Subject: Inspection gantry for metal bank cards

Hello,

We build finishing lines for makers of metal bank cards. We need an enclosed gantry that moves a camera head over a tray of finished cards and checks them for print faults and scratches. We would take 40 a year. Our customers' own fitters will look after them, so wearing parts must be catalogue items.

An operator loads the cards by hand, standing, at 900 to 1,150 mm above the floor. A load is at least 25 cards to ISO 7810 ID-1. They must lie flat and still, and handling must not mark them. We need colour images at 50 µm a pixel or finer for print, and 100 µm or finer for scratches. The head must travel 500 mm across, 400 mm front to back and 50 mm up and down, at 500 mm/s level and 100 mm/s vertically. Allow for 4 kg of extra optics on the head.

Dust and hall light spoil the images, yet people want to watch from the front and both sides. Opening any door to the gantry must stop all motion, but changing a tray must not need a restart. Mains parts may be reached only with a key or tool. EN 60204-1 applies.

With its doors shut, the cabinet may take 1,500 mm in width, 1,250 mm in depth and 2,250 mm in height, signal lamp included. Our 19-inch monitor (VESA 100), keyboard and mouse may stand outside that, in front and up to 500 mm to the right. The whole station may weigh 450 kg. It is rolled into place and must then stand firm.

On site there is 230 V single phase at 16 A, of which you may use 2.5 kW, and air at 6 to 10 bar on 8 mm tube.

We are aiming at €28,000 a station, cameras and assembly included.

Regards,
Line engineering

---

**What has to move, and how hard**

I start with the masses. I estimate 2 kg for the head and 3 kg for the carriage with its vertical drive. With the 4 kg of extra optics, about 9 kg moves sideways. The bridge adds some 24 kg, so 33 kg moves front to back. These are small loads. Stiffness, screw speed and stopping distance will settle the sizes.

The cards should lie still. A moving bed under a fixed bridge would be simpler to guide, but it would shake loose cards and drag a vacuum hose. So the bed is fixed, the bridge travels in Y, the carriage in X and the head in Z.

Beside a 1,200 mm wide gantry only 300 mm is left for an electrical cabinet, and it would stand in the way of one side's view. I put the electrics underneath, which brings the cards to 988 mm, a good standing height.

**A flat base that can still be rolled**

Granite would be the steadiest base. At 1,110 x 835 x 100 mm it weighs about 250 kg, and the station would pass 450 kg. A 20 mm aluminium plate of the same area weighs 50 kg. I buy it milled flat and shim it on eight pads on a welded steel frame, mostly 60 x 75 and 60 x 60 mm tube with 3 mm walls. At 40 a year a welding jig pays, and a weldment has no joints to work loose when it is rolled.

The plate goes in through the open roof. The top rails leave 1,120 mm, so 1,110 mm passes with 5 mm a side.

**Keeping a wide bridge square**

The Y rails stand 910 mm apart, but the two guide blocks on each side have their middles only 82 mm apart. With one screw at one side, any play at the blocks would grow 11 times at the far end. So each side has its own screw and motor, kept in step by the controller.

The beam's middle is 304 mm above the Y screws. Stopping 33 kg at 20 m/s² tips it with about 200 N m, or some 1,220 N on each block with the carriage in the middle, and 1,400 N on the nearer side with it at the end of its stroke. Peak thrust would make that 3,500 N, against a static rating of about 27 kN.

Linear motors would be quicker, but the price aim and the speed asked for both point to ball screws. A 400 W servo with 1.27 N m on a lead of 10 mm pushes 0.9 x 2π x 1.27 / 0.010 = 718 N. At 500 mm/s it turns at 3,000 rpm. The Y screw spans 534 mm between bearings. With a root of about 12.9 mm, the usual formula allows 15.1 x 10⁷ x 12.9 / 534² = 6,830 rpm.

The X screw ends just past its stroke and spans 634 mm, for which the same formula allows 4,850 rpm. Run on to the beam's end, it would span some 835 mm and be allowed only 2,790. I give X a lead of 16: 1,875 rpm and 449 N. Screw, coupling and rotor count as roughly 10 kg more, so rated thrust gives 449 / 19 = 24 m/s² and stops X in 5.3 mm. With a lead of 10 they would count as 26 kg, and 718 N would give only 718 / 35 = 21 m/s². Y, with two such drives, gets 2 x 718 / (33 + 52) = 17 m/s² and stops in 7.4 mm. The limit sensor trips 9 mm before the polyurethane buffer.

These parts are the same in all three X and Y drives: motor, coupling, motor block, two matched 7001 angular-contact bearings and a floating 6000. That makes 120 identical drive blocks a year, milled from bar. The bearing pair stands 0.7 mm out of its seat so that the cover clamps the rings and not the block.

**A beam with its screw inside**

A closed box beam would resist twist better, but the screw would have to sit outside it. I choose a C-shaped aluminium extrusion, 90 mm high and 82.5 mm deep, with the screw in its hollow and a 15 mm rail on each lip. The thrust then acts at a height midway between the rails. Both rail seats and the bearing seat are milled in one set-up. The 9 kg at mid-span bends the 1,040 mm beam by 88 x 1,040³ / (48 x 69,000 x 3.0 x 10⁶) = 0.01 mm. Twist is the larger question, and I leave it to a test.

**Hanging the head**

Z uses a 100 W servo on a 5 mm lead, which gives about 350 N against 59 N of head and optics. A ball screw runs back under load, so the motor has a brake. A motor directly above the screw would add its 0.64 kg ahead of the beam and fill the space where the head's leads must flex. I fold it back over the beam and drive through a 1:1 toothed belt, tensioned by slots in the motor plate. If the belt breaks, the head drops onto a pad. An arm reaching past it to the rear pockets needs 120 mm between ring light and tray. Spacers 133 mm high under the bed would leave only 80 mm, so they are 93 mm high.

Print and scratches want different light. Two cameras stand side by side behind stock 8 mm lenses. The 12 MP colour camera flashes with a ring light, and the 2 MP monochrome one with a low bar. The bar hangs under the beam and travels with it, so every row is lit at the same 36 degrees.

With the head at the bottom of its stroke, the lens pupil is 193 mm above a card. A 1.85 µm pixel then covers 1.85 x (193 − 8) / 8 = 43 µm, and a 3.45 µm pixel 80 µm.

**Holding and handling thirty cards**

The tray is routed from acetal, which is softer than the cards. It has five columns and six rows of pockets 0.6 mm deep, so each card stands slightly proud. A groove of about 277 mm² under each card holds it with some 17 N at 0.6 bar of vacuum. One uncovered jet has 1.13 mm² against the ejector nozzle's 1.77 mm², and a load of 25 would leave five open, or 5.65 mm². So each station needs five blank cards, which aren't in the model yet, to fill the empty pockets. Pressing one end of a card into a recess tips it up for the fingers. Two tapered pins locate the tray; one fits a slot, because acetal grows more than the aluminium bed.

**Doors, air and access**

The panels are laser-cut steel, most of them folded, which needs no press tools at this volume. Smoked acrylic windows in front and at both sides dim the hall light, and the rear wall is dark inside. Two roof fans blow filtered air down through the chamber.

Each of the four glazed doors has a coded switch that cuts torque on all four drives and drops the Z brake. The mains to the drives stays on, and this circuit resets itself when the door shuts. The emergency stop does drop the mains contactors and needs a reset.

The console hangs on the right front post, so a stay stops the right door at 90 degrees. I assume someone leans on the keyboard tray with 200 N. At its far edge, 455 mm out, that bends the 30 mm arm tube with about 68 MPa, against 235 at yield, at its pivot holes, even if the plate that ties the tray to the top of the pivot carries nothing.

Bridge cables run through a chain on the right Y cover. Those for the carriage and head go on through a second one behind the beam.

**Assembly and service**

The frame is welded, coated and fitted with its nuts. Then come the base plate, Y rails and drives, the uprights, bed, beam, carriage and head. The wired backplate slides in from the front, the computer and air set from the rear, and roof, panels, doors and console close the cabinet. Dowels set the bearing blocks, so a drive goes back in line after service. The side doors open once two hinge pins are lifted.

**Check against the brief**

- Load: met, 30 ID-1 cards at 988 mm. Flatness, hold and freedom from marks: to be tested. Hold of a load of only 25: to be tested with the blanks, as 25 + 5 cover all 30 pockets.
- Resolution: met, 43 and 80 µm with the head at the bottom of its stroke. The colour image stays within 50 µm up to a pupil height of 224 mm.
- Travel: met, 500 x 400 x 50 mm, with overtravel beyond each end.
- Speed with 4 kg added: met by calculation on all axes. X turns at 1,875 rpm, Y at 3,000 and Z at 1,200, with motors rated for 3,000.
- Dust and hall light: to be tested. View from three sides: met.
- Door stop and tray change without restart: met in the circuit; stopping time to be tested.
- Mains access: met. The lower doors have a key lock, and the panels need tools.
- EN 60204-1: to be tested.
- Size: met, about 1,340 mm wide from the left hinge-pin lifts to the emergency stop's bracket on the right, 1,100 mm over handles and isolator knob, and 2,036 mm high. The keyboard tray reaches 420 mm to the right. The monitor plate is VESA 100.
- Mass: not shown. My estimate of 430 kg leaves only 20 kg, so the parts must be added up; if they pass 450 kg, the rear panels change to aluminium. Shared by three of the four casters, 430 kg is 143 kg each against 150, which hangs on the same sum. Four screw feet take over in place. Whether it then stands firm is to be tested with stops from full speed; if it rocks, it needs floor brackets.
- Supply: met by estimate. Motors, computer, monitor and 24 V supply add up to 1,740 W, which leaves room for losses within 2.5 kW. The air inlet takes 8 mm tube and 10 bar.
- Catalogue wearing parts: met for guides, bearings, belt and chains. Missed for the ball screws, which are catalogue sizes with ends machined to order, and for the card tray, which is a made part. I ask the buyer whether trays and screws to our drawings, stocked as spares, will do.
- Price: not costed, so the aim stays open until parts and assembly are quoted. Ball screws, the repeated drive and folded sheet serve it.

These weak spots remain:

- Each Z rail has a single short block, which must resist the head's overhang. Its moment in a hard stop with 4 kg added is still to be worked out; if it is too high, longer blocks must go in.
- If a pocket is left with neither card nor blank in it, the tray may lose its vacuum. A vacuum switch that holds back the run must be added.
- At full speed a flash must stay under about 85 µs to smear less than a colour pixel. If the ring is too dim for that, the head must pause at each card.
- The glazed front doors are held shut by magnets only, and no glazed door is locked while the axes move. If a hand can reach an axis before it stops, all four doors need switches that lock until standstill.
- To come straight out, the tray needs both front doors open.
- Aluminium on steel shifts by about 0.09 mm between the outer pads for 10 °C, so the cameras are calibrated with the station warm.

The model that follows has no locking switches. I release it only when the stop from full speed has been timed with 4 kg added and compared with the reach from each door, locking switches are fitted if that shows the need, the other tests named above are passed, the vacuum switch and blank cards are added, the open sums for mass, price and Z blocks are settled, and the buyer has agreed to the spares.

design.py (build123d, millimetres) builds the pieces and their assembly, and ends with product, the parts list, where each made piece names the folder of its shop programs. Its other words: bodies: what moves as one, the first standing still; joins: how the copies of a body hold; joints: a tree, each at 0 in the pose drawn; holds_by: the pair that keeps a setting, or hand, or load; stops: copies that meet at the end of a range; loops: pins that close a linkage; couples: gears, screws, belts and cables; cables: drawn only; order: each copy with the way it comes from, and how far; show: about six seconds of the product at work; along: threaded on before the wire is fixed; carries: the load of its use; yearly: how many are made in a year; spec: the ratings, loads, sizes and flows of such a product; drives: what moves each axis; tools: tool points with their payload; unit: two parts of one bought reducer or screw. Part 1 of 6:

FILE: design.py
"""Enclosed three-axis gantry that steps a camera head over a tray of metal cards."""

import math
from functools import cache

from build123d import *


X, Y, Z = Vector(1, 0, 0), Vector(0, 1, 0), Vector(0, 0, 1)
SIDES = (-1, 1)

# ---- Cabinet
HALF_W, HALF_D, TOP = 600, 515, 1800
FRAME_Z, SILL_Z, WAIST_Z, DECK_Z = 135, 195, 770, 845
TUBE, POST, LIGHT_TUBE, WALL = 60, 75, 40, 3
SHEET, THICK_SHEET, FACE_SHEET, FOOT_PLATE = 1.5, 2, 2.5, 16
OPEN_X, POST_Y = HALF_W - POST, -465
OPEN_FRONT, OPEN_REAR = POST_Y + TUBE, HALF_D - POST
SIDE_Y, SIDE_SPAN, REAR_SPAN = (OPEN_FRONT + OPEN_REAR) / 2, OPEN_REAR - OPEN_FRONT, 2 * (HALF_W - TUBE)
POST_Z, POST_TOP = FRAME_Z + FOOT_PLATE, TOP - SHEET
BEVEL_X, BROW_Z, FASCIA_Z = 572, 1763, 1732
BEVEL = math.degrees(math.atan2(HALF_W - BEVEL_X, POST_Y + HALF_D))
SLOPE = math.degrees(math.atan2(TOP - BROW_Z, POST_Y + HALF_D))
CROSS_Y, PAD_X, PAD_H, PANEL_RAIL_Y = (-350, 300), (-385, -130, 130, 385), 15, -170
FRONT_FOOT, REAR_FOOT, CASTER_X, CASTER_Y, CASTER_PLATE = (540, -478), (552, 460), 410, 425, (100, 180, 12)
CASTER_BOLTS = [(x, y, 0) for x in (-35, 35) for y in (-25, 25)]
CASTER_SET_BACK = 30
VENT, VENT_Y, VENT_SLOT, VENT_PITCH, VENT_ROWS, VENT_COUNT = (800, 394, 82), 25, (26, 9), 30, (27, 43, 59), (24, 10)
VENT_SCREWS = [(x, s * (VENT[1] / 2 + 13), 0) for x in (-340, 0, 340) for s in SIDES]
TOWER_AT = (420, -350, TOP)
FAN_BORE, GUARD_WIRE, FAN_SCREWS = 114, 2, [(x * 52.5, y * 52.5, 0) for x in SIDES for y in SIDES]
ROOF_FANS, REAR_FANS = [(s * 200, VENT_Y, TOP) for s in SIDES], [(s * 300, HALF_D, 620) for s in SIDES]
LOWER_REAR, UPPER_REAR, REAR_HALF = (150, 805), (810, 1790), 590
LOWER_REAR_EARTH, UPPER_REAR_EARTH = (-500, HALF_D, 690), (-440, HALF_D, 960)
ISOLATOR_AT, GLAND_AT, AIR_INLET_AT = (-450, HALF_D, 650), (-450, HALF_D, 300), (450, HALF_D, 300)
ISOLATOR_HOLE, ISOLATOR_KEYWAY = 22.5, (3.4, 24.4)  # IEC 60947-5-1 D22 with its keyway's width and height over the hole, and room for the coat
STOP_AT, STOP_AHEAD, STOP_OUT, STOP_BOX = (HALF_W, -230, (WAIST_Z + DECK_Z) / 2), 60, 60, 66  # the stop station's bracket, and the station's place on it
RIVET_HOLE, RIVET_HEAD = {4: 6.1, 5: 7.1}, 1  # for rivet nuts; their sunk heads are so much wider
TUBE_HOLE, POST_WAY_Y, CONSOLE_WAY_Y = 18, 467, -481  # cable holes
CONSOLE_SLOT = (24, 44, 6)  # passes IEC C13, HDMI and USB plugs
POST_WAYS, CONSOLE_WAYS = (700, 1720), (700, 1274)  # heights of the cable holes in the right posts

# ---- Doors
GAP, PAN, SIDE_PAN, PANE, PANE_LAP, WINDOW_R = 3, 20, 25, 5, 26, 35
DOOR_W = OPEN_X - 1.5 * GAP
DOOR_X = GAP / 2 + DOOR_W / 2
UPPER_H, UPPER_Z = FASCIA_Z - DECK_Z - 2 * GAP, (FASCIA_Z + DECK_Z) / 2
LOWER_H, LOWER_Z = WAIST_Z - SILL_Z - 2 * GAP, (WAIST_Z + SILL_Z) / 2
HEADER_Z = 1670
SIDE_W, SIDE_H, SIDE_Z = SIDE_SPAN - 2 * GAP, HEADER_Z - DECK_Z - 2 * GAP, (HEADER_Z + DECK_Z) / 2
PANEL_H = WAIST_Z - SILL_Z - GAP
FRONT_WINDOW, FRONT_WINDOW_X = (397, 708), 257
SIDE_WINDOW, SIDE_WINDOW_UP = (672, 630), 8
STUD_ROWS, STUD_BASE, STUD_FOOT, STRIP = (-285, -95, 95, 285), 14, 1.5, (22, 600)
SIDE_LAP = 34  # of a side pane over its window
STIFFENER, STIFFENER_X, STIFFENER_Z = (15, 20, 800), (13, 492), 1315  # tubes behind both stiles of a front door
HINGE_X, FRONT_HINGES, SIDE_HINGES = OPEN_X - GAP / 2, (976, 1574), (981, 1551)
HINGE_Y = (OPEN_FRONT + GAP / 2, OPEN_REAR - GAP / 2)
LEAF, HINGE_RISE, HINGE_HOLE, HINGE_ROWS = (24, 60, 5), 6.5, 15, (-19, 19)
HINGE_SET = 7  # holes so wide that a door is set in its opening
LATCH_OFFSET = 6  # a side door's front knuckles stand so far onto the post that the door's edge swings past them
CHECK_DOOR, CHECK_SILL, CHECK_ANGLE, CHECK_BAR = (440, -503.5), (350, -482), 90, (16, 3)  # pins and bar of the right door's stay
HANDLE_X, HANDLE_Z, HANDLE_SPAN = 27, 1290, 120
LOCK_X, LOCK_Z, LOCK_BARREL, LOCK_SCREWS = 45, 487, -32, [(0, 0, 0), (0, 36, 0)]
CAM_IN, CAM_T = PAN + 1, 4
BOLT_X, BOLT_IN, BOLT_THROW, BOLT_SCREWS = -40, 12, 10, [(s * 15, 30, 0) for s in SIDES]  # of the left lower door
PIVOT_IN = 9  # concealed pivots of the lower doors, from edge and face
PULL, PULL_CUT, PULL_AT = (88, 58), (76, 46), (275, 667)
GRIP, GRIP_CUT, GRIP_Z = (80, 30), (72, 22), 1645
PEG_Y, PEG_IN, KEEPER_Y, KEEPER_IN = 300, 14, 390, 30  # pegs under a lower side panel and locking screws over it
STRAP_IN, BASE_EARTH = 45, (-20, 415, 0)  # a door's earth stud from its corner, and the base plate's earth screw
CATCH_SCREWS, MAGNET_STUDS = [(s * 18, 35, 0) for s in SIDES], [(s * 19, 0, -SHEET) for s in SIDES]

# ---- Console
CONSOLE_X, CONSOLE_Z, CONSOLE_T = (527, 605), (1110, 1247), 5
CONSOLE_ROWS, CONSOLE_COLUMNS, WEDGE_X = (1119, 1238), (540, 559), 595
STRIKE_X, STRIKE_ROWS, STRIKE_T = 511, (1119, 1160, 1238), 4
SWING_AT, ARM, ARM_Z, ARM_REACH, RISER_U, TIE_MOUNT_U = (558, -543), 30, 1127, 228, 200, 160
KNUCKLE_Z, TRAY_Z, TRAY_T, TRAY_U, TRAY_V = (1159, 1193), 1190, 5, (90, 455), (-180, 140)
TRAY_SCREWS = [(RISER_U + u * 35, v * 35, 0) for u in SIDES for v in SIDES]
STAY_SCREWS, STAY_TAIL, TAIL_R, HEEL_REACH, ARM_SWING = [(102, 0, 0), (122, 0, 0)], (-22, -8), 5, 32, 40
SLEEVE_D, PIVOT_BORE = 18, 10.2
BRACKET_Z, BRACKET_SCREWS = 1437, [(x * 17, y * 35, 0) for x in SIDES for y in SIDES]
MONITOR, MONITOR_U, MONITOR_Z, VESA_Z, MONITOR_ARM = (402, 346, 50), 250, 1478, 1450, (20, 60, 290)
VESA_SCREWS = [(x * 50, y * 50, 0) for x in SIDES for y in SIDES]  # VESA 100 with M4

# ---- Gantry: the place of each axis as it stands, and its stroke
X_STROKE, Y_STROKE, Z_STROKE = 500, 400, 50
HEAD_X, BRIDGE_Y, Y_START = 111, 45, -70
OVERTRAVEL, Z_OVERTRAVEL = 10, 2  # from the end of the stroke to the buffers; rated thrust stops X and Y from full speed within 7.5
FLAG_W, Z_FLAG_W = 16, 6
LIMIT, Z_LIMIT = FLAG_W / 2 + 1, Z_FLAG_W / 2 + 1  # a limit sensor trips 1 past the stroke and stays covered up to the buffer
BASE, BASE_Y = (1110, 835, 20), 17.5
BASE_TOP = DECK_Z + BASE[2]
LIFTING_HOLES = [(x * 250, BASE_Y + y * 370, 0) for x in SIDES for y in SIDES]  # for DIN 580 M10 eye bolts
RAIL_X, RAIL_Y, RAIL_BASE, SCREW_X = 455, 130, (40, 600, 35), 510
RAIL_BASE_SCREWS, RAIL_BASE_PINS = [(0, y, 0) for y in range(-240, 241, 120)], [(0, s * 180, 0) for s in SIDES]
RAIL_BASE_PIN_IN = 12  # depth of the dowels' seats in its underside
# Profile guides: rail width, height, length, screw, pitch, holes; block width, length, top, hole pattern, thread depth
Y_GUIDE = dict(w=20, h=17.5, length=600, screw=5, pitch=60, holes=10, block=(44, 77.5, 30), taps=(16, (-18, 18)), deep=6)
X_GUIDE = dict(w=15, h=12.5, length=980, screw=4, pitch=60, holes=17, block=(34, 40, 24), taps=(13, (0,)), deep=6)
Z_GUIDE = dict(w=12, h=8, length=100, screw=3, pitch=25, holes=4, block=(27, 34.7, 13), taps=(10, (-7.5, 7.5)), deep=3.5)
Y_BLOCKS, X_BLOCKS, X_RAILS, Z_RAILS = 41, 22, 35, 25
X_SHOULDER, Z_RAIL_SHOULDER = 2.5, 2  # heights of the reference edges beside the rails
SADDLE, SADDLE_T, SADDLE_X = (126, 160, 90), 16, 556
SADDLE_Z = BASE_TOP + RAIL_BASE[2] + Y_GUIDE["block"][2]
UPRIGHT_X, UPRIGHT_T, UPRIGHT_W, UPRIGHT_HEAD = 520, 20, 80, (-43.5, 93.5, 96)
UPRIGHT_BOLTS = [(s * 25, z) for s in SIDES for z in (35, 73)]  # from the saddle's middle and underside
UPRIGHT_PINS = [(0, z) for _, z in UPRIGHT_BOLTS[:2]]
BEAM_Z, BEAM_H, BEAM_FACE, BEAM_BACK, BEAM_ROOM, BEAM_SLOT = 1200, 90, -20, 60, 62, 50
BEAM_BOLTS, BEAM_PINS = [(y, s * 38) for y in (0, 45) for s in SIDES], [(-10, s * 38) for s in SIDES]
SOCKET_NOTCH, BEAM_SEAT, BEAM_STOCK = (230, 26, 8), 49, 1  # the seat of the screw's blocks is so wide, and is extruded so much higher than it is milled
END_COVER, END_COVER_Y, END_COVER_ROWS = (500, 565), 25, (-22, 22)
RAIL_STOP, RAIL_STOP_X = (20, 15, 12), 504

# Screw drive of X and Y, along its own z from the motor's face; y points away from what it is bolted to
AXIS_H, DRIVE_BLOCK, DRIVE_COVER, BUFFER, NUT_FLANGE, HOUSING = 31, 90, 8, 15, 10, 40
LEAD = {"X": 16, "Y": 10}  # with the steeper lead the X screw and rotor count as less mass, and the light carriage stops sooner
NUT_LENGTH = {"X": 45, "Y": 57}
NUT_START = DRIVE_BLOCK + DRIVE_COVER + BUFFER + OVERTRAVEL + NUT_FLANGE + HOUSING / 2
DRIVE_BOLTS, DRIVE_PINS = [(s * 20, z) for s in SIDES for z in (68, 83)], [(0, 37), (0, 75)]
MOTOR_BOLTS = [(x * 24.75, y * 24.75, 0) for x in SIDES for y in SIDES]  # 60 mm servo flange, bolt circle 70
COVER_BOLTS = [(x * 10.5, y * 17, 0) for x in SIDES for y in SIDES]
NUT_BOLTS = [(x * 13.4, y * 13.4, 0) for x in SIDES for y in SIDES]  # DIN 69051 flange, bolt circle 38
END_BLOCK, BUFFER_UP, BUFFER_D = 22, 22, 15
CLAMP_GAP = 0.7  # fixed bearings stand so far out of their seat that the cover clamps the narrowest matched pair of ISO 492
Y_MOTOR, X_MOTOR = Y_START - NUT_START, X_STROKE / 2 + NUT_START
X_SCREW_Y = BEAM_FACE + 8 + AXIS_H
Y_END, X_END = (NUT_START + HOUSING / 2 + stroke + OVERTRAVEL + BUFFER for stroke in (Y_STROKE, X_STROKE))
Y_NUT_SCREWS = [(x * 15, z * 12) for x in SIDES for z in SIDES]
X_NUT_SCREWS = [(x * 9, z * 12) for x in SIDES for z in SIDES]
SENSOR_SCREWS = [(s * 9.5, 0, 0) for s in SIDES]
Y_SENSOR_X, Y_SENSORS = 420, (Y_START - LIMIT, Y_START + 20, Y_START + Y_STROKE + LIMIT)
X_SENSOR_Y, X_SENSORS = 46, (-X_STROKE / 2 - LIMIT, 20 - X_STROKE / 2, X_STROKE / 2 + LIMIT)
Y_COVER_X, Y_COVER_W, Y_COVER_Z, Y_COVER_FRONT = 472, 88, 970, -330
CHAIN_R, CHAIN_H, Y_CHAIN_W, X_CHAIN_W, X_CHAIN_Y, X_TRAY_Z, X_TRAY = 40, 22, 58, 40, 94, 1150, (-498, 400)
CHAIN_RISE = 2 * CHAIN_R + 2
X_TRAY_SCREWS = [(x, BEAM_BACK, 1180) for x in (-440, -210, 20, 260)]
GROMMETS = [(-440, -260), (440, -260), (360, 390), (0, -60)]

# Carriage and Z axis, from the carriage's middle
CARRIAGE_W, CARRIAGE_T, CARRIAGE_Z = 88, 12, (1145, 1289)
CARRIAGE_BACK = BEAM_FACE - X_GUIDE["block"][2]
CARRIAGE_FACE = CARRIAGE_BACK - CARRIAGE_T
Z_SCREW_Y, OPTIC_Y, Z_MOTOR_Y = BEAM_FACE - 70, BEAM_FACE - 140, 21
SLIDE_Z, SLIDE_H, SLIDE_FACE, Z_BLOCK_Z, Z_BLOCK_H, NOSE_H = 1197, 40, -113, 1246, 17, 12
Z_COVER_BOLTS = [(x * 12.5, y * 12.5, 0) for x in SIDES for y in SIDES]
Z_NUT_BOLTS = [(x * 8, y * 13.9, 0) for x in SIDES for y in SIDES]  # bolt circle 32
Z_MOTOR_BOLTS = [(s * 16.25, s * 16.25, 0) for s in SIDES]  # 40 mm servo flange, bolt circle 46
SLIDE_SCREWS, SLIDE_PINS = [(x * 25, z * 11) for x in SIDES for z in SIDES], (-25, 25)
PULLEY_Z, PULLEY_D, PULLEY_TEETH, MOTOR_PLATE = 1271, 22.2, 24, 8  # HTD 3M
PULLEY_SEAT, PULLEY_FLAT = 6, 2.5  # the Z screw's drive end, over which its M8 lock nut passes, and its flat from the axis
HOOD_TOP, HOOD_ROWS, HOOD_Y = 1358, (1160, 1264, 1274, 1284), (-107, 66)
Z_SENSOR_X, Z_FLAG_Z = 26.5, 1264
LOOP_Z, LOOP_PITCH, CLAMP_AT, CLAMP_SCREWS = 1324, 6, (3, -20), [(0, s * 14, 0) for s in SIDES]  # the head's three leads lie side by side
Z_SENSORS = (Z_FLAG_Z - Z_STROKE / 2 - Z_LIMIT, Z_FLAG_Z - Z_STROKE / 2 + 12, Z_FLAG_Z + Z_STROKE / 2 + Z_LIMIT)

# Head, from the optical axis at its underside
HEAD_Z, HEAD_W, HEAD_H, HEAD_PLATE, HEAD_LID = 1158, 80, 200, 10, 12
HEAD_IN, HEAD_BACK = HEAD_W / 2 - SHEET, SLIDE_FACE - OPTIC_Y
HEAD_ROOM = HEAD_BACK - HEAD_PLATE
HEAD_WINDOW, HEAD_WINDOW_Z, STATUS_LED = (40, 96), 90, (15, 165)
CAP, CAP_WALL, CAP_SCREWS = (48, 44, 43), 2.5, [(s * 31, 0, 0) for s in SIDES]
RING_D, RING_H, RING_BORE, RING_SCREWS = 66, 20, 48, [(x * 20.5, y * 20.5, 0) for x in SIDES for y in SIDES]
CAMERA_X, CAMERA_Z, CAMERA, CAMERA_SCREWS = 15, 86, (29, 29, 42), [(-10, 10), (10, 10), (0, 33)]
CAMERA_BRACKET_SCREWS = [(s * 34.5, z) for s in SIDES for z in (103, 120)]
DATA_PLUG_Y, TRIGGER_PLUG_Y, TRIGGER_SOCKET = 4, -8.5, (30.5, 4)  # on a camera's back, and on the head board
BOARD, BOARD_Z, BOARD_HOLES, STANDOFF = (72, 46, 1.6), 162, [(x * 31, y * 18) for x in SIDES for y in SIDES], 60
LED_BOARD, RING_LEDS, RING_LEAD, RING_NOTCH = (62.6, RING_BORE, 1.6), 12, 27.5, (10, 10, 2.6, -26)

# ---- Bed
BED, BED_Y, BED_Z, SKIRT_Z, SPACER_D, SPACER_THREAD = (830, 490, 15), -60, 958, (900, 971), 30, 18
BED_TOP = BED_Z + BED[2]
SPACERS = [(s * 370, y, 0) for s in SIDES for y in (-205, 0, 205)]
COMB, COMB_PITCH, FRONT_COMB, SIDE_COMB = (18, 12), 12, 792, 444
CARD, CARD_R, CARD_PITCH, CARD_COUNT, POCKET = (85.6, 53.98, 0.76), 3.18, (95, 64), (5, 6), (86.2, 54.6, 0.6)  # ISO 7810 ID-1
CARD_TRAY, POCKET_R, TRAY_PINS, TRAY_PIN_IN = (520, 410, 15), 3.2, [(s * 248, -150, 0) for s in SIDES], 9
SUCTION, TIPPING = (36, 8, 1.1, 3.5), (20, POCKET[1], 4, POCKET_R)  # length, width, depth from the tray's top, corner radius
TRAY_GRIP, FINGER_WELL = (40, 110, 7), (52, 110, 8)  # undercut in each side of the tray, and the opening in the bed beneath it
PIN_HOLE, PIN_SLOT, PIN_LEAD_IN = 8.2, 11, 1.5
SEAL, SEAL_CORD, SEAL_GROOVE = (436, 376, 20), (6, 4), 2.8  # the foam is squeezed by 30%
CARDS = [((i - (CARD_COUNT[0] - 1) / 2) * CARD_PITCH[0], (k - (CARD_COUNT[1] - 1) / 2) * CARD_PITCH[1]) for i in range(CARD_COUNT[0]) for k in range(CARD_COUNT[1])]
# The low-angle light hangs under the beam and travels with it, so that every row of cards is lit alike
BAR, BAR_Y, BAR_DROP, BAR_FEET = 500, 45, 20, [(12, s * 7, 0) for s in SIDES]
BAR_Z = BEAM_Z - BEAM_H / 2 - BAR_DROP
BAR_TILT = math.degrees(math.atan2(BAR_Z - BED_TOP - CARD_TRAY[2], BAR_Y - OPTIC_Y))

# ---- Lower compartment
FLOOR_X, FLOOR_Y, FLOOR_TOP = 520, (-490, 512), SILL_Z + THICK_SHEET
PANEL_Y, PANEL_HALF, PANEL_BOLT_X, PANEL_TOP, PANEL_TIE_Z = -150, 455, 440, WAIST_Z - 8, 742
DUCT, DUCT_ROWS, DUCT_SCREWS = (840, 40, 50), (235, 415, 715), (-350, 10, 350)
UPPER_ROW, LOWER_ROW, DIN_X, DIN_LENGTH, DIN_SCREWS = 565, 325, 140, 540, (-255, 0, 255)
DRIVES_X, DRIVE_EARS, FILTER_X, FILTER_EARS = (-380, -320, -260, -200), 86, -300, 55
FLOOR_FAN, DRIVE_VENT, DRIVE_VENT_Z = (sum(DRIVES_X) / 4, -275), (44, 22, 6), 677
COMPUTER_AT, COMPUTER_EARS = (-180, 170), [(x * 225, y * 120, 0) for x in SIDES for y in SIDES]
AIR_AT, AIR_FEET = (330, 300), [(s * 70, -25, 0) for s in SIDES]
REGULATOR_AT, REGULATOR_SCREWS = (35, 150), [(s * 20, 0, 0) for s in SIDES]
EJECTOR_AT, EJECTOR_SCREWS = (-60, 60), [(s * 22, 0, 0) for s in SIDES]

# ---- Threads: pitch, clearance hole, counterbore
PITCH = {3: 0.5, 4: 0.7, 5: 0.8, 6: 1, 8: 1.25, 10: 1.5, 16: 2}
CLEAR = {3: 3.4, 4: 4.5, 5: 5.5, 6: 6.6, 8: 9, 10: 11}
COUNTERBORE = {3: 6.5, 4: 8, 5: 10, 6: 11, 8: 15, 10: 18}
DOWEL_SLOT = (8, 6.04)  # length and width: the second dowel of a pair only clocks its piece, and has 1 of room each way along the pair

STEEL, DC01, ALU, ALU_SHEET = "mild steel S235", "steel DC01", "aluminium 6061-T6", "aluminium 5052-H32"
GREY, WHITE, BLACK, DARK, BRIGHT = "#737a7f paint", "#f1f1ee paint", "#141516 paint", "#2b2e30 paint", "aluminium"
BLACK_ANODISED, DARK_ANODISED = "#141516 anodised", "#2b2e30 anodised"
ZINC, PLASTIC, SMOKED = "zinc steel", "#151516 plastic", "#0a0c0d clear"


# ======================================================================== Features and lists that many pieces share

PIECES = {}


def made(name, material, finish, **more):
    """Enters a piece that the shop makes; its folder is its function's name."""
    def enter(maker):
        PIECES[name] = {"folder": maker.__name__[5:], "material": material, "finish": finish, **more}
        return cache(maker)
    return enter


def bought(name, what, finish=None, grams=None, **more):
    """Enters a bought piece."""
    def enter(maker):
        PIECES[name] = {"bought": what, **({"finish": finish} if finish else {}), **({"grams": grams} if grams else {}), **more}
        return cache(maker)
    return enter


def threads(size, points, way, length, male=False, pitch=None):
    return [{"male": male, "d": size, "pitch": pitch or PITCH[size], "from": list(Vector(p)), "to": list(Vector(p) + way * length)} for p in points]


def moved(points, *by):
    return [Vector(p) + Vector(*by) for p in points]


def placed(frame, points):
    return [(frame * Location(Vector(p))).position for p in points]


def frame_at(origin, x_dir, z_dir):
    return Location(Plane(origin=Vector(origin), x_dir=x_dir, z_dir=z_dir))


def lug_seat(at, up, tail):
    """The place of an earth lug on a face that looks along up."""
    return frame_at(at, up.cross(tail), up)


def block(x0, x1, y0, y1, z0, z1, mode=Mode.ADD):
    with Locations(((x0 + x1) / 2, (y0 + y1) / 2, (z0 + z1) / 2)):
        Box(abs(x1 - x0), abs(y1 - y0), abs(z1 - z0), mode=mode)


def rods(d, points, way, length, mode=Mode.ADD):
    with Locations(*[Plane(origin=Vector(p), z_dir=way) for p in points]):
        Cylinder(d / 2, length, align=(Align.CENTER, Align.CENTER, Align.MIN), mode=mode)


def holes(d, points, way, depth):
    rods(d, points, way, depth, Mode.SUBTRACT)


def blind_taps(size, points, way, depth):
    """Threads with three pitches of core hole beyond them."""
    holes(size, points, way, depth)
    holes(size - PITCH[size], points, way, depth + 3 * PITCH[size])


def bolt_holes(size, points, way, depth, sunk=0):
    holes(CLEAR[size], points, way, depth)
    if sunk:
        holes(COUNTERBORE[size], points, way, sunk)


def countersinks(d, hole, points, way):
    """90 degree cones from d down to the hole: screw seats and lead-ins."""
    with Locations(*[Plane(origin=Vector(p), z_dir=way) for p in points]):
        Cone(d / 2, hole / 2, (d - hole) / 2, align=(Align.CENTER, Align.CENTER, Align.MIN), mode=Mode.SUBTRACT)


def rivet_seats(size, points, way, t):
    holes(RIVET_HOLE[size], points, way, t)
    countersinks(RIVET_HOLE[size] + RIVET_HEAD, RIVET_HOLE[size], points, way)


def seat(d, point, way, depth):
    """A bore with its lead-in."""
    holes(d, [point], way, depth)
    countersinks(d + 1, d, [point], way)


def dowel_and_slot(first, second, way, depth):
    """A reamed hole for the first dowel, and for the second a slot that points at it."""
    holes(6, [first], way, depth)
    with BuildSketch(Plane(origin=Vector(second), x_dir=Vector(first) - Vector(second), z_dir=way)) as slot:
        SlotOverall(*DOWEL_SLOT)
    extrude(slot.sketch, amount=depth, mode=Mode.SUBTRACT)


def rounded(w, h, r, at=((0, 0),)):
    with BuildSketch() as sketch:
        with Locations(*at):
            RectangleRounded(w, h, r) if r else Rectangle(w, h)
    return sketch.sketch


def outline(*corners):
    """A polygon; a corner's third number is its radius."""
    with BuildSketch() as sketch:
        Polygon(*[c[:2] for c in corners], align=None)
        for x, y, r in [c for c in corners if len(c) > 2]:
            fillet(sketch.vertices().sort_by_distance((x, y, 0))[0], r)
    return sketch.sketch


def raised(sketch, start, end, plane=Plane.XY, mode=Mode.ADD):
    """Extrudes a sketch along its plane's normal, from start to end."""
    extrude(plane.offset(start) * sketch, amount=end - start, dir=plane.z_dir, mode=mode)


def turned(*corners):
    """Revolves a half section of (radius, z) corners about z."""
    revolve(Plane.XZ * outline(*corners), Axis.Z)


def bent(points, t):
    """The section of a folded strip: points run along one face, the metal lies on their left, inside radii are t."""
    points = [Vector(p) for p in points]
    ways = [(b - a).normalized() for a, b in zip(points, points[1:])]
    lefts = [Z.cross(w) for w in ways]
    near, far = [tuple(points[0])[:2]], [tuple(points[0] + lefts[0] * t)[:2]]
    for p, a, b in zip(points[1:], lefts, lefts[1:]):
        outer = a.cross(b).Z > 0
        near.append((p.X, p.Y, 2 * t if outer else t))
        far.append((*tuple(p + (a + b) * (t / (1 + a.dot(b))))[:2], t if outer else 2 * t))
    return outline(*near, tuple(points[-1])[:2], tuple(points[-1] + lefts[-1] * t)[:2], *far[::-1])


def pan(w, h, depth, t=SHEET):
    """A tray with four flanges and open corners; its outer face is z = 0 and looks along +z."""
    for plane, across, along in ((Plane.XZ, w / 2, h / 2), (Plane.YZ, h / 2, w / 2)):
        raised(bent([(across, -depth), (across, 0), (-across, 0), (-across, -depth)], t), 2 * t - along, along - 2 * t, plane)


def box_tube(w, h, start, end, plane=Plane.XY, wall=WALL):
    raised(rounded(w, h, wall), start, end, plane)
    raised(rounded(w - 2 * wall, h - 2 * wall, 0), start, end, plane, Mode.SUBTRACT)


# ======================================================================== Standard parts


@cache
def make_screw(standard, size, length):
    key = {3: 2.5, 4: 3, 5: 4, 6: 5, 8: 6, 10: 8}[size]
    shank = [(size / 2, 0.5 - length), (size / 2 - 0.5, -length), (0, -length)]
    with BuildPart() as p:
        if standard == "ISO4762":
            r, top = {3: 5.5, 4: 7, 5: 8.5, 6: 10, 8: 13, 10: 16}[size] / 2, size
            turned((0, top), (0.9 * r, top), (r, 0.9 * top), (r, 0), (size / 2, 0), *shank)
        elif standard == "ISO7380":
            r, top, key = {3: 5.7, 4: 7.6, 5: 9.5, 6: 10.5}[size] / 2, 0.55 * size, key - 1
            turned((0, top), (0.42 * r, top), (0.9 * r, 0.4 * top), (r, 0.15 * top), (r, 0), (size / 2, 0), *shank)
        elif standard == "ISO10642":
            top, key = 0, key - 1
            turned((0, 0), (1.12 * size, 0), (size / 2, -0.62 * size), *shank)
        elif standard == "ISO4026":
            top, key = 0, size / 2
            turned((0, 0), (size / 2, 0), *shank)
        else:
            flats, top = {8: (13, 5.3), 10: (16, 6.4)}[size]
            turned((0, 0), (size / 2, 0), *shank)
            raised(hexagon(flats), 0, top)
        if standard not in ("ISO4014", "ISO4017"):
            raised(hexagon(key), top - 0.35 * size, top, mode=Mode.SUBTRACT)
    return p.part


def hexagon(flats):
    with BuildSketch() as sketch:
        RegularPolygon(flats / 2, 6, major_radius=False)
    return sketch.sketch


@cache
def make_nut(size):
    flats, high, insert = {4: (7, 3.2, 1.8), 10: (16, 8.4, 3), 16: (24, 14.8, 0)}[size]
    with BuildPart() as p:
        raised(hexagon(flats), 0, high)
        if insert:  # nylon
            rods(0.94 * flats, [(0, 0, high)], Z, insert)
        holes(size, [(0, 0, 0)], Z, high + insert)
    return p.part


@bought("Flange nut", "serrated flange nut DIN 6923 M5", ZINC, 1.7, material=STEEL, threads=threads(5, [(0, 0, 0)], Z, 5))
def make_flange_nut():
    with BuildPart() as p:
        turned((0, 0), (5.9, 0), (5.9, 1), (4, 1.8), (0, 1.8))
        raised(hexagon(8), 0, 5)
        Hole(2.5)
    return p.part


def rivet_nut(size, t):
    """As set in a wall of thickness t: flush head, bulge behind the wall, and the thread beyond it."""
    r, end = RIVET_HOLE[size] / 2, -t - size - 2
    with BuildPart() as p:
        turned((size / 2 + 0.1, 0), (r + RIVET_HEAD / 2, 0), (r, -RIVET_HEAD / 2), (r, -t), (r + 1, -t), (r + 1, -t - 1), (r, -t - 1), (r, end),
               (size / 2, end), (size / 2, -t - 1), (size / 2 + 0.1, -t - 1))
    return p.part


def rivet_thread(size, t):
    return threads(size, [(0, 0, -t - 1)], -Z, size + 1)


RIVET_NUT = "knurled blind rivet nut M{}, small countersunk head, grip 0.5 to 3"


@bought("Rivet nut M5", RIVET_NUT.format(5), ZINC, 1.6, material=STEEL, set=True, threads=rivet_thread(5, WALL))
def make_rivet_nut_m5():
    return rivet_nut(5, WALL)


@bought("Rivet nut M4", RIVET_NUT.format(4), ZINC, 1.1, material=STEEL, set=True, threads=rivet_thread(4, WALL))
def make_rivet_nut_m4():
    return rivet_nut(4, WALL)


@bought("Sheet rivet nut", "knurled blind rivet nut M4, small countersunk head, grip 0.5 to 2", ZINC, 1, material=STEEL, set=True, threads=rivet_thread(4, THICK_SHEET))
def make_sheet_rivet_nut():
    return rivet_nut(4, THICK_SHEET)


def ring(outer, bore, high):
    with BuildPart() as p:
        Cylinder(outer / 2, high, align=(Align.CENTER, Align.CENTER, Align.MIN))
        Hole(bore / 2)
    return p.part


def dowel(d, length):
    with BuildPart() as p:
        Cylinder(d / 2, length, align=(Align.CENTER, Align.CENTER, Align.MIN))
        chamfer(p.edges().filter_by(GeomType.CIRCLE), 0.6)
    return p.part


@bought("Dowel 6x20", "ISO2338 6x20")
def make_dowel():
    return dowel(6, 20)


@bought("Tray pin", "hardened locating pin 8 p6 x 17 with a tapered head", "steel", 5, material="stainless steel 420")
def make_tray_pin():  # its taper finds the tray from 4 aside, and its short land can't wedge
    with BuildPart() as p:
        turned((0, 0), (3.4, 0), (4.01, 0.6), (4.01, TRAY_PIN_IN + 3.2), (1.5, TRAY_PIN_IN + 8), (0, TRAY_PIN_IN + 8))
    return p.part


# ======================================================================== Welded frame

FRONT_FACE = frame_at((0, -HALF_D, 0), X, -Y)
BEVEL_FACE = Location(((BEVEL_X + HALF_W) / 2, (POST_Y - HALF_D) / 2, 0), (0, 0, -BEVEL))  # x points out of the right bevel
MONITOR_BRACKET = BEVEL_FACE * frame_at((0, 0, BRACKET_Z), Y, X)

# Seats of catches and switches: z leaves the rail, y runs inward from the door's outer face
UPPER_CATCHES = {s: frame_at((s * 90, -HALF_D, DECK_Z), X, Z) for s in SIDES}
UPPER_SWITCHES = {s: frame_at((s * 170, -HALF_D, DECK_Z), X, Z) for s in SIDES}
SIDE_CATCHES = {s: frame_at((s * (HALF_W + SHEET), -300, DECK_Z), s * Y, Z) for s in SIDES}
SIDE_SWITCHES = {s: frame_at((s * (HALF_W + SHEET), -220, DECK_Z), s * Y, Z) for s in SIDES}
LOWER_CATCHES = {s: frame_at((s * 90, -HALF_D, WAIST_Z), -X, -Z) for s in SIDES}
PANEL_CATCHES = {s: [frame_at((s * HALF_W, SIDE_Y + k * 150, WAIST_Z), -s * Y, -Z) for k in SIDES] for s in SIDES}

# Where screws go into the frame
PIVOTS = {s: Vector(s * (OPEN_X - GAP - PIVOT_IN), PIVOT_IN - HALF_D, 0) for s in SIDES}
PEGS = {s: [(s * (HALF_W - PEG_IN), SIDE_Y + k * PEG_Y, SILL_Z) for k in SIDES] for s in SIDES}
KEEPERS = {s: [(s * (HALF_W - KEEPER_IN), SIDE_Y + k * KEEPER_Y, DECK_Z) for k in SIDES] for s in SIDES}
SIDE_HINGE_SCREWS = [(y, z + dz) for y in (HINGE_Y[0] - LATCH_OFFSET - HINGE_HOLE, HINGE_Y[1] + HINGE_HOLE) for z in SIDE_HINGES for dz in HINGE_ROWS]
ROOF_SIDE_SCREWS = {s: [(s * (HALF_W - 18), SIDE_Y + k * 350, POST_TOP) for k in (-1, 0, 1)] for s in SIDES}
ROOF_SCREWS = [(x, y, POST_TOP) for x in (-400, 0, 400) for y in (POST_Y + 20, HALF_D - 20)]
LOWER_REAR_SCREWS = [(x, HALF_D, z) for x in (-400, 0, 400) for z in (165, 790)] + [(s * 570, HALF_D, 480) for s in SIDES]
UPPER_REAR_SCREWS = [(x, HALF_D, z) for x in (-400, 0, 400) for z in (826, 1778)] + [(s * 570, HALF_D, z) for s in SIDES for z in (1140, 1460)]
FLOOR_SCREWS = [(x, s * 475, SILL_Z) for x in (-400, 0, 400) for s in SIDES]
DECK_SCREWS = [(x, -463, DECK_Z) for x in (-400, 0, 400)]
PANEL_BOLTS = [(s * PANEL_BOLT_X, PANEL_RAIL_Y, 0) for s in SIDES]
STOP_SCREWS = [(s * 40, 0, 0) for s in SIDES]
STOP_SEAT = frame_at(STOP_AT, Y, X)
TUBE_WAYS = [(HALF_W - TUBE, *STOP_AT[1:]), *[(HALF_W - TUBE, POST_WAY_Y, z) for z in POST_WAYS]]

RIVET_NUTS = [  # thread, places, way in
    (5, ROOF_SCREWS + ROOF_SIDE_SCREWS[-1] + ROOF_SIDE_SCREWS[1] + FLOOR_SCREWS + [(*CHECK_SILL, DECK_Z)], -Z),
    (5, LOWER_REAR_SCREWS + UPPER_REAR_SCREWS, -Y),
    *[(5, moved([*PIVOTS.values(), *PANEL_BOLTS], 0, 0, z), way) for z, way in ((SILL_Z, -Z), (WAIST_Z, Z))],
    (4, DECK_SCREWS + [p for seats in (UPPER_CATCHES, UPPER_SWITCHES, SIDE_CATCHES, SIDE_SWITCHES) for f in seats.values() for p in placed(f, CATCH_SCREWS)], -Z),
    (4, [p for f in (*LOWER_CATCHES.values(), *PANEL_CATCHES[-1], *PANEL_CATCHES[1]) for p in placed(f, CATCH_SCREWS)], Z),
    *[(5, [(s * HALF_W, y, z) for y, z in SIDE_HINGE_SCREWS], -s * X) for s in SIDES],
    (4, placed(STOP_SEAT, STOP_SCREWS), -X),
]
FRAME_HOLES = [  # diameter, places, way in; those of 6 are tapped
    (6, PEGS[-1] + PEGS[1], -Z),
    (CLEAR[6], KEEPERS[-1] + KEEPERS[1], -Z),
    (6, moved(KEEPERS[-1] + KEEPERS[1], 0, 0, -POST), Z),
    *[(8.5, [(BOLT_X, BOLT_IN - HALF_D, z)], way) for z, way in ((SILL_Z, -Z), (WAIST_Z, Z))],
    (TUBE_HOLE + 4, [STOP_AT], -X),
    (TUBE_HOLE, TUBE_WAYS, X),
]

# Each earth lead has a stud of its own on the frame, masked from the coat
REAR_POST_IN, REAR_POST_Y, TOP_RAIL_Z = HALF_W - TUBE, HALF_D - POST / 2, POST_TOP - LIGHT_TUBE
FRAME_STUDS = {
    **{name: lug_seat((-REAR_POST_IN, REAR_POST_Y, z), X, tail) for name, z, tail in (("supply", 380, -Z), ("backplate", 430, -Y), ("lower rear panel", 480, Z))},
    **{name: lug_seat((x, HALF_D - TUBE / 2, DECK_Z), Z, tail) for name, x, tail in (("upper rear panel", -300, -X), ("base plate", -200, X))},
    "roof": lug_seat((-300, HALF_D - LIGHT_TUBE, TOP_RAIL_Z + LIGHT_TUBE / 2), -Y, -X),
    **{f"{hand} {name}": seat_at for hand, s in (("left", -1), ("right", 1)) for name, seat_at in (
        ("upper door", lug_seat((s * 500, -483, DECK_Z), Z, -s * X)),
        ("lower door", lug_seat((s * OPEN_X, POST_Y + TUBE / 2, 640), -s * X, -Z)),
        ("side door", lug_seat((s * 568, 340, DECK_Z), Z, -Y)),
        ("side panel", lug_seat((s * REAR_POST_IN, REAR_POST_Y, 270), -s * X, -Y)),
        ("surround", lug_seat((s * (HALF_W - LIGHT_TUBE / 2), 200, TOP_RAIL_Z), -Z, Y)))},
}

POST_MIDDLE, POST_LENGTH = (POST_Z + POST_TOP) / 2, POST_TOP - POST_Z
MEMBERS = {  # middle, sizes along x, y, z
    **{f"{hand} front post": ((s * (HALF_W - POST / 2), POST_Y + TUBE / 2, POST_MIDDLE), (POST, TUBE, POST_LENGTH)) for hand, s in (("Left", -1), ("Right", 1))},
    **{f"{hand} rear post": ((s * (HALF_W - TUBE / 2), HALF_D - POST / 2, POST_MIDDLE), (TUBE, POST, POST_LENGTH)) for hand, s in (("Left", -1), ("Right", 1))},
    **{f"{hand} waist rail": ((s * (HALF_W - TUBE / 2), SIDE_Y, WAIST_Z + POST / 2), (TUBE, SIDE_SPAN, POST)) for hand, s in (("Left", -1), ("Right", 1))},
    "Front waist rail": ((0, TUBE / 2 - HALF_D, WAIST_Z + POST / 2), (2 * OPEN_X, TUBE, POST)),
    "Rear waist rail": ((0, HALF_D - TUBE / 2, WAIST_Z + POST / 2), (REAR_SPAN, TUBE, POST)),
    "Front bottom rail": ((0, TUBE / 2 - HALF_D, FRAME_Z + TUBE / 2), (2 * OPEN_X, TUBE, TUBE)),
    "Rear bottom rail": ((0, HALF_D - TUBE / 2, FRAME_Z + TUBE / 2), (REAR_SPAN, TUBE, TUBE)),
    "Side bottom rail": ((HALF_W - TUBE / 2, SIDE_Y, FRAME_Z + TUBE / 2), (TUBE, SIDE_SPAN, TUBE)),
    "Front top rail": ((0, POST_Y + LIGHT_TUBE / 2, POST_TOP - LIGHT_TUBE / 2), (2 * OPEN_X, LIGHT_TUBE, LIGHT_TUBE)),
    "Rear top rail": ((0, HALF_D - LIGHT_TUBE / 2, POST_TOP - LIGHT_TUBE / 2), (REAR_SPAN, LIGHT_TUBE, LIGHT_TUBE)),
    "Side top rail": ((HALF_W - LIGHT_TUBE / 2, SIDE_Y, POST_TOP - LIGHT_TUBE / 2), (LIGHT_TUBE, SIDE_SPAN, LIGHT_TUBE)),
    "Deck member": ((0, CROSS_Y[0], WAIST_Z + TUBE / 2), (REAR_SPAN, TUBE, TUBE)),
    "Panel rail": ((0, PANEL_RAIL_Y, SILL_Z - LIGHT_TUBE / 2), (REAR_SPAN, LIGHT_TUBE, LIGHT_TUBE)),
}


def on_tube(point, way, middle, size):
    return all(abs(v) < s / 2 for v, s in zip(Vector(point) + way - Vector(middle), size))


def member(name):
    """A sawn tube of the frame, about its middle, with the holes that fall on it."""
    middle, size = MEMBERS[name]
    axis = size.index(max(size))
    plane = (Plane.YZ, Plane.ZX, Plane.XY)[axis]
    with BuildPart() as p:
        box_tube(size[(axis + 1) % 3], size[(axis + 2) % 3], -size[axis] / 2, size[axis] / 2, plane)
        for cut, table in ((rivet_seats, RIVET_NUTS), (holes, FRAME_HOLES)):
            for d, points, way in table:
                own = [q for q in points if on_tube(q, way, middle, size)]
                if own:
                    cut(d, moved(own, -Vector(middle)), way, WALL)
        if name == "Deck member":  # vent for the closed hollow
            holes(6.6, [(0, 0, -TUBE / 2)], Z, WALL)
    return p.part


@made("Left front post", STEEL, GREY)
def make_left_front_post():
    return member("Left front post")


@made("Right front post", STEEL, GREY)
def make_right_front_post():
    return member("Right front post")


@made("Left rear post", STEEL, GREY)
def make_left_rear_post():
    return member("Left rear post")


@made("Right rear post", STEEL, GREY)
def make_right_rear_post():
    return member("Right rear post")


@made("Left waist rail", STEEL, GREY)
def make_left_waist_rail():
    return member("Left waist rail")


@made("Right waist rail", STEEL, GREY)
def make_right_waist_rail():
    return member("Right waist rail")


@made("Front waist rail", STEEL, GREY)
def make_front_waist_rail():
    return member("Front waist rail")


@made("Rear waist rail", STEEL, GREY)
def make_rear_waist_rail():
    return member("Rear waist rail")


@made("Front bottom rail", STEEL, GREY)
def make_front_bottom_rail():
    return member("Front bottom rail")


@made("Rear bottom rail", STEEL, GREY)
def make_rear_bottom_rail():
    return member("Rear bottom rail")


@made("Side bottom rail", STEEL, GREY)
def make_side_bottom_rail():
    return member("Side bottom rail")


@made("Front top rail", STEEL, GREY)
def make_front_top_rail():
    return member("Front top rail")


@made("Rear top rail", STEEL, GREY)
def make_rear_top_rail():
    return member("Rear top rail")


@made("Side top rail", STEEL, GREY)
def make_side_top_rail():
    return member("Side top rail")


@made("Deck member", STEEL, GREY)
def make_deck_member():
    return member("Deck member")


@made("Panel rail", STEEL, GREY)
def make_panel_rail():
    return member("Panel rail")


CLINCH = {5: (6.4, 8.7, 2), 6: (8.75, 11, 4)}  # hole, body and its height
BEVEL_OUT = (BEVEL_FACE * Location(X)).position - BEVEL_FACE.position
HINGE_NUTS = [(HINGE_X + HINGE_HOLE, -HALF_D, z + dz) for z in FRONT_HINGES for dz in HINGE_ROWS]
CONSOLE_NUTS = [(x, -HALF_D, z) for x in CONSOLE_COLUMNS for z in CONSOLE_ROWS]
MONITOR_NUTS = placed(MONITOR_BRACKET, BRACKET_SCREWS)


def clinch_nut(size):
    hole, body, high = CLINCH[size]
    with BuildPart() as p:
        turned((size / 2, -2.2), (hole / 2, -2.2), (hole / 2, 0), (body / 2, 0), (body / 2, high), (size / 2, high))
    return p.part


@bought("Clinch nut M5", "self-clinching nut M5", ZINC, 1, material=STEEL, threads=threads(5, [(0, 0, -2.2)], Z, 2.2 + CLINCH[5][2]))
def make_clinch_nut_m5():
    return clinch_nut(5)


@bought("Clinch nut M6", "self-clinching nut M6", ZINC, 2.5, material=STEEL, threads=threads(6, [(0, 0, -2.2)], Z, 2.2 + CLINCH[6][2]))
def make_clinch_nut_m6():
    return clinch_nut(6)


POST_FRONT = -HALF_D - POST_Y
BROW_UNDER = BROW_Z - FACE_SHEET * math.cos(math.radians(SLOPE))


def under_cap(behind_front):
    return BROW_Z + behind_front * math.tan(math.radians(SLOPE)) - FACE_SHEET / math.cos(math.radians(SLOPE))

def post_face(side):
    """The folded front of a corner post; its origin is on the floor under the post's outer front corner."""
    t, inner, front = FACE_SHEET, -POST, POST_FRONT
    with BuildPart() as p:
        raised(bent([(inner, 0), (inner, front), (BEVEL_X - HALF_W, front)], t), POST_Z, BROW_UNDER)
        raised(outline((front + 2 * t, BROW_UNDER), (0, BROW_UNDER), (0, under_cap(-front)), (front + 2 * t, under_cap(2 * t))), inner, inner + t, Plane.YZ)
        holes(CLINCH[5][0], moved(HINGE_NUTS, -HALF_W, -POST_Y), Y, t)
        if side > 0:
            holes(CLINCH[6][0], moved(CONSOLE_NUTS, -HALF_W, -POST_Y), Y, t)
            raised(rounded(*CONSOLE_SLOT, [(CONSOLE_WAY_Y - POST_Y, CONSOLE_WAYS[0])]), inner, inner + t, Plane.YZ, Mode.SUBTRACT)  # for the console's leads
        else:
            mirror(about=Plane.YZ, mode=Mode.REPLACE)
    return p.part


@made("Left post face", DC01, GREY)
def make_left_post_face():
    return post_face(-1)


@made("Right post face", DC01, GREY)
def make_right_post_face():
    return post_face(1)


def post_bevel():
    """The strip that closes a post's bevel, welded and ground along both edges; x runs to the rear from its middle, y is the height."""
    half, cos = math.hypot(HALF_W - BEVEL_X, POST_FRONT) / 2, math.cos(math.radians(BEVEL))
    start, end, overhang = FACE_SHEET * cos, 2 * half - 1.5, FACE_SHEET * math.sin(math.radians(SLOPE)) * (1 - cos ** 2)
    top = [(along - half, under_cap(along * cos + overhang)) for along in (end, start)]
    raised(outline((start - half, POST_Z), (end - half, POST_Z), *top), -FACE_SHEET / 2, FACE_SHEET / 2)


@made("Left bevel", DC01, GREY)
def make_left_bevel():
    with BuildPart() as p:
        post_bevel()
    return p.part


@made("Right bevel", DC01, GREY)
def make_right_bevel():
    with BuildPart() as p:
        post_bevel()
        with Locations(*moved(BRACKET_SCREWS, 0, BRACKET_Z)):
            Hole(CLINCH[5][0] / 2)
        raised(rounded(*CONSOLE_SLOT, [(0, CONSOLE_WAYS[1])]), -FACE_SHEET, FACE_SHEET, mode=Mode.SUBTRACT)  # for the console's leads
    return p.part


@made("Post cap", DC01, GREY)
def make_post_cap():
    """Closes the sloped top of a post face; the left one is the right one turned over."""
    run = math.hypot(TOP - BROW_Z, POST_Y + HALF_D)
    length = run - FACE_SHEET
    with BuildPart() as p:
        raised(outline((0, 0), (BEVEL_X - OPEN_X, 0), (BEVEL_X - OPEN_X + (HALF_W - BEVEL_X) * length / run, length), (0, length)), -FACE_SHEET / 2, FACE_SHEET / 2)
    return p.part


@made("Front foot plate", STEEL, GREY)
def make_front_foot_plate():
    """Its origin is the foot's axis."""
    corners = [(OPEN_X, -HALF_D), (BEVEL_X, -HALF_D), (HALF_W, POST_Y), (HALF_W, OPEN_FRONT), (OPEN_X, OPEN_FRONT)]
    with BuildPart() as p:
        raised(outline(*[(x - FRONT_FOOT[0], y - FRONT_FOOT[1]) for x, y in corners]), -FOOT_PLATE / 2, FOOT_PLATE / 2)
        Hole(8)
    return p.part


@made("Rear foot plate", STEEL, GREY)
def make_rear_foot_plate():
    with BuildPart() as p:
        raised(rounded(TUBE, POST, WALL, [(HALF_W - TUBE / 2 - REAR_FOOT[0], HALF_D - POST / 2 - REAR_FOOT[1])]), -FOOT_PLATE / 2, FOOT_PLATE / 2)
        Hole(8)
    return p.part


@made("Caster plate", STEEL, GREY)
def make_caster_plate():
    with BuildPart() as p:
        raised(rounded(*CASTER_PLATE[:2], 3), -CASTER_PLATE[2], 0)
        holes(8, moved(CASTER_BOLTS, 0, CASTER_SET_BACK), -Z, CASTER_PLATE[2])
    return p.part


@made("Deck pad", STEEL, GREY)
def make_deck_pad():
    with BuildPart() as p:
        raised(rounded(60, 44, 4), 0, PAD_H)
        Hole(5)
    return p.part


@bought("Foot pad", "levelling foot 110 with M16 stud", PLASTIC, 260, material="PA6-GF30")
def make_foot_pad():
    with BuildPart() as p:
        turned((0, 0), (55, 0, 2), (55, 23, 2), (24, 48), (8, 48), (8, 30), (0, 30))
    return p.part


@bought("Foot stud", "levelling foot 110 with M16 stud", "chrome", 240, material=STEEL, threads=threads(16, [(0, 0, 60)], Z, 115, True))
def make_foot_stud():
    with BuildPart() as p:
        rods(16, [(0, 0, 30)], Z, 145)
        raised(hexagon(27), 48, 59)
    return p.part


WHEEL_AT = Vector(0, -25, -76)


@bought("Caster fork", "swivel caster 75 with brake, 150 kg", BLACK, 420, material=STEEL)
def make_caster_fork():
    with BuildPart() as p:
        raised(rounded(92, 70, 8), -3, 0)
        bolt_holes(8, CASTER_BOLTS, -Z, 3)
        turned((0, -3), (27, -3), (27, -9, 2), (22, -11), (22, -14), (0, -14))
        raised(outline((26, -14), (-22, -14), (-26, -45, 30), (WHEEL_AT.Y - 12, WHEEL_AT.Z - 12, 10), (WHEEL_AT.Y + 12, WHEEL_AT.Z - 12, 10), (0, -45, 30)), -20, 20, Plane.YZ)
        block(-17, 17, -60, 60, -110, -18, Mode.SUBTRACT)
        raised(outline((-20, -18), (-45, -22), (-62, -34), (-88, -34), (-88, -38), (-60, -38), (-43, -27), (-20, -24)), -17, 17, Plane.YZ)  # brake pedal
        holes(8, [WHEEL_AT - X * 20], X, 40)
    return p.part


@bought("Caster tyre", "swivel caster 75 with brake, 150 kg", "black rubber", 130, material="rubber")
def make_caster_tyre():
    with BuildPart() as p:
        turned((21, -15), (37.5, -15, 9), (37.5, 15, 9), (21, 15))
    return p.part


@bought("Caster hub", "swivel caster 75 with brake, 150 kg", ZINC, 90, material=STEEL)
def make_caster_hub():
    with BuildPart() as p:
        turned((0, -24), (7, -24), (7, -20), (4, -20), (4, -16), (21, -16), (21, 16), (4, 16), (4, 20), (7, 20), (7, 24), (0, 24))
    return p.part


# ======================================================================== Roof and fixed panels
# Every metal blank too long for the tumbler, here and in frame and doors, is brushed in the flat until its cut edges are broken 0.3; they are drawn square


def fan_openings(middles, plane, way, t):
    for middle in middles:
        holes(FAN_BORE, [middle], way, t)
        bolt_holes(4, [Vector(middle) + plane.x_dir * x + plane.y_dir * y for x, y, _ in FAN_SCREWS], way, t)


@made("Roof", DC01, WHITE)
def make_roof():
    """Roof and front fascia in one; the origin is the middle of its top."""
    with BuildPart() as p:
        section = bent([(HALF_D, 0), (POST_Y, 0), (-HALF_D, BROW_Z - TOP), (-HALF_D, FASCIA_Z - TOP), (PAN - HALF_D, FASCIA_Z - TOP)], SHEET)
        raised(section, 1 - OPEN_X, OPEN_X - 1, Plane.YZ)
        block(SHEET - HALF_W, HALF_W - SHEET, POST_Y + 1, HALF_D, -SHEET, 0)
        bolt_holes(5, moved(ROOF_SCREWS + ROOF_SIDE_SCREWS[-1] + ROOF_SIDE_SCREWS[1], 0, 0, -POST_TOP), -Z, SHEET)
        bolt_holes(4, moved(VENT_SCREWS, 0, VENT_Y), -Z, SHEET)
        fan_openings(moved(ROOF_FANS, 0, 0, -TOP), Plane.XY, -Z, SHEET)
        holes(17, [(*TOWER_AT[:2], 0)], -Z, SHEET)
    return p.part


@made("Vent housing", DC01, WHITE)
def make_vent_housing():
    w, d, h = VENT[0] / 2, VENT[1] / 2, VENT[2]
    with BuildPart() as p:
        raised(bent([(d + 22, SHEET), (d, SHEET), (d, h), (-d, h), (-d, SHEET), (-d - 22, SHEET)], SHEET), 2 * SHEET - w, w - 2 * SHEET, Plane.YZ)
        raised(bent([(w, 0.5), (w, h), (-w, h), (-w, 0.5)], SHEET), 2 * SHEET - d, d - 2 * SHEET, Plane.XZ)
        for plane, count, reach in ((Plane.XZ, VENT_COUNT[0], d), (Plane.YZ, VENT_COUNT[1], w)):
            with BuildSketch(plane):
                with Locations(*[(0, z) for z in VENT_ROWS]), GridLocations(VENT_PITCH, 0, count, 1):
                    SlotOverall(*VENT_SLOT)
            extrude(amount=reach, both=True, mode=Mode.SUBTRACT)
        bolt_holes(4, VENT_SCREWS, Z, SHEET)
    return p.part


def surround(side):
    """The white frame round a side door, hooked over the roof; x = 0 lies on the posts, z = 0 on the floor."""
    with BuildPart() as p:
        raised(bent([(SHEET, DECK_Z), (SHEET, TOP + SHEET), (-30, TOP + SHEET)], SHEET), -HALF_D, -POST_Y, Plane.XZ)
        block(0, SHEET, OPEN_FRONT, OPEN_REAR, DECK_Z, HEADER_Z, Mode.SUBTRACT)
        bolt_holes(5, [(0, y, z) for y, z in SIDE_HINGE_SCREWS], X, SHEET)
        bolt_holes(5, moved(ROOF_SIDE_SCREWS[1], -HALF_W, 0, SHEET), Z, SHEET)
        if side < 0:
            mirror(about=Plane.YZ, mode=Mode.REPLACE)
    return p.part


@made("Left surround", DC01, WHITE)
def make_left_surround():
    return surround(-1)


@made("Right surround", DC01, WHITE)
def make_right_surround():
    return surround(1)


@made("Upper rear panel", DC01, DARK)
def make_upper_rear_panel():  # dark against glare in the chamber
    with BuildPart() as p:
        raised(rounded(2 * REAR_HALF, UPPER_REAR[1] - UPPER_REAR[0], 4, [(0, sum(UPPER_REAR) / 2)]), -SHEET, 0, Plane.XZ)
        bolt_holes(5, moved([*UPPER_REAR_SCREWS, UPPER_REAR_EARTH], 0, -HALF_D), Y, SHEET)
    return p.part


@made("Lower rear panel", DC01, WHITE)
def make_lower_rear_panel():
    with BuildPart() as p:
        raised(rounded(2 * REAR_HALF, LOWER_REAR[1] - LOWER_REAR[0], 4, [(0, sum(LOWER_REAR) / 2)]), -SHEET, 0, Plane.XZ)
        bolt_holes(5, moved([*LOWER_REAR_SCREWS, LOWER_REAR_EARTH], 0, -HALF_D), Y, SHEET)
        fan_openings(moved(REAR_FANS, 0, -HALF_D), Plane.XZ, Y, SHEET)
        for d, at in ((ISOLATOR_HOLE, ISOLATOR_AT), (16.5, GLAND_AT), (16.5, AIR_INLET_AT)):
            holes(d, moved([at], 0, -HALF_D), Y, SHEET)
        (x, _, z), (w, h) = ISOLATOR_AT, ISOLATOR_KEYWAY
        block(x - w / 2, x + w / 2, 0, SHEET, z, z + h - ISOLATOR_HOLE / 2, Mode.SUBTRACT)
    return p.part


@made("Deck strip", DC01, BLACK)
def make_deck_strip():  # closes the deck in front of the base plate
    with BuildPart() as p:
        raised(bent([(-8, 0), (61, 0), (61, 19)], SHEET), 2 - OPEN_X, OPEN_X - 2, Plane.YZ)
        bolt_holes(4, [(x, 0, 0) for x, _, _ in DECK_SCREWS], Z, SHEET)
    return p.part


@bought("Fan", "axial fan 120 x 25, 24 V 4 W", PLASTIC, 160, material="PBT-GF30")
def make_fan():
    """Frame and rotor are drawn as one"""
    with BuildPart() as p:
        raised(rounded(120, 120, 6), 0, 25)
        Hole(58)
        rods(42, [(0, 0, 0)], Z, 23)
        with Locations((0, 0, 1.5)), PolarLocations(39, 4, 45):
            Box(42, 5, 3)
        with Locations((0, 0, 14)), PolarLocations(37, 7):
            Box(36, 22, 1.6, rotation=(35, 0, 0))
        bolt_holes(4, FAN_SCREWS, Z, 25)
    return p.part


@bought("Fan filter", "fan guard 120 with filter mat", PLASTIC, 35, material="ABS")
def make_fan_filter():
    with BuildPart() as p:
        raised(rounded(124, 124, 8), 0, 4)
        raised(rounded(92, 8, 2, [(0, 11 * k) for k in range(-4, 5)]), 0, 4, mode=Mode.SUBTRACT)
        bolt_holes(4, FAN_SCREWS, Z, 4)
    return p.part


@bought("Fan guard", "wire finger guard 120", "chrome", 30, material=STEEL)
def make_fan_guard():
    with BuildPart() as p:
        with BuildSketch():
            for r in range(57, 8, -8):
                Circle(r)
                Circle(r - GUARD_WIRE, mode=Mode.SUBTRACT)
            for angle in (45, -45):
                Rectangle(148, GUARD_WIRE, rotation=angle)
            with Locations(*FAN_SCREWS):
                Circle(4.5)
        extrude(amount=GUARD_WIRE)
        bolt_holes(4, FAN_SCREWS, Z, GUARD_WIRE)
    return p.part


TOWER = "LED signal tower 38, three tiers, 24 V 3 W"
TOWER_TIER, TOWER_BASE = 52, 80


@bought("Tower stem", TOWER, BRIGHT, 90, material=ALU, threads=threads(16, [(0, 0, 0)], -Z, 20, True, 1.5))
def make_tower_stem():
    with BuildPart() as p:
        turned((4, -20), (8, -20), (8, 0), (20, 0), (20, 4), (12, 6), (12, 19), (10, 19), (10, 36), (13, 38), (13, TOWER_BASE - 3), (18, TOWER_BASE), (4, TOWER_BASE))
    return p.part
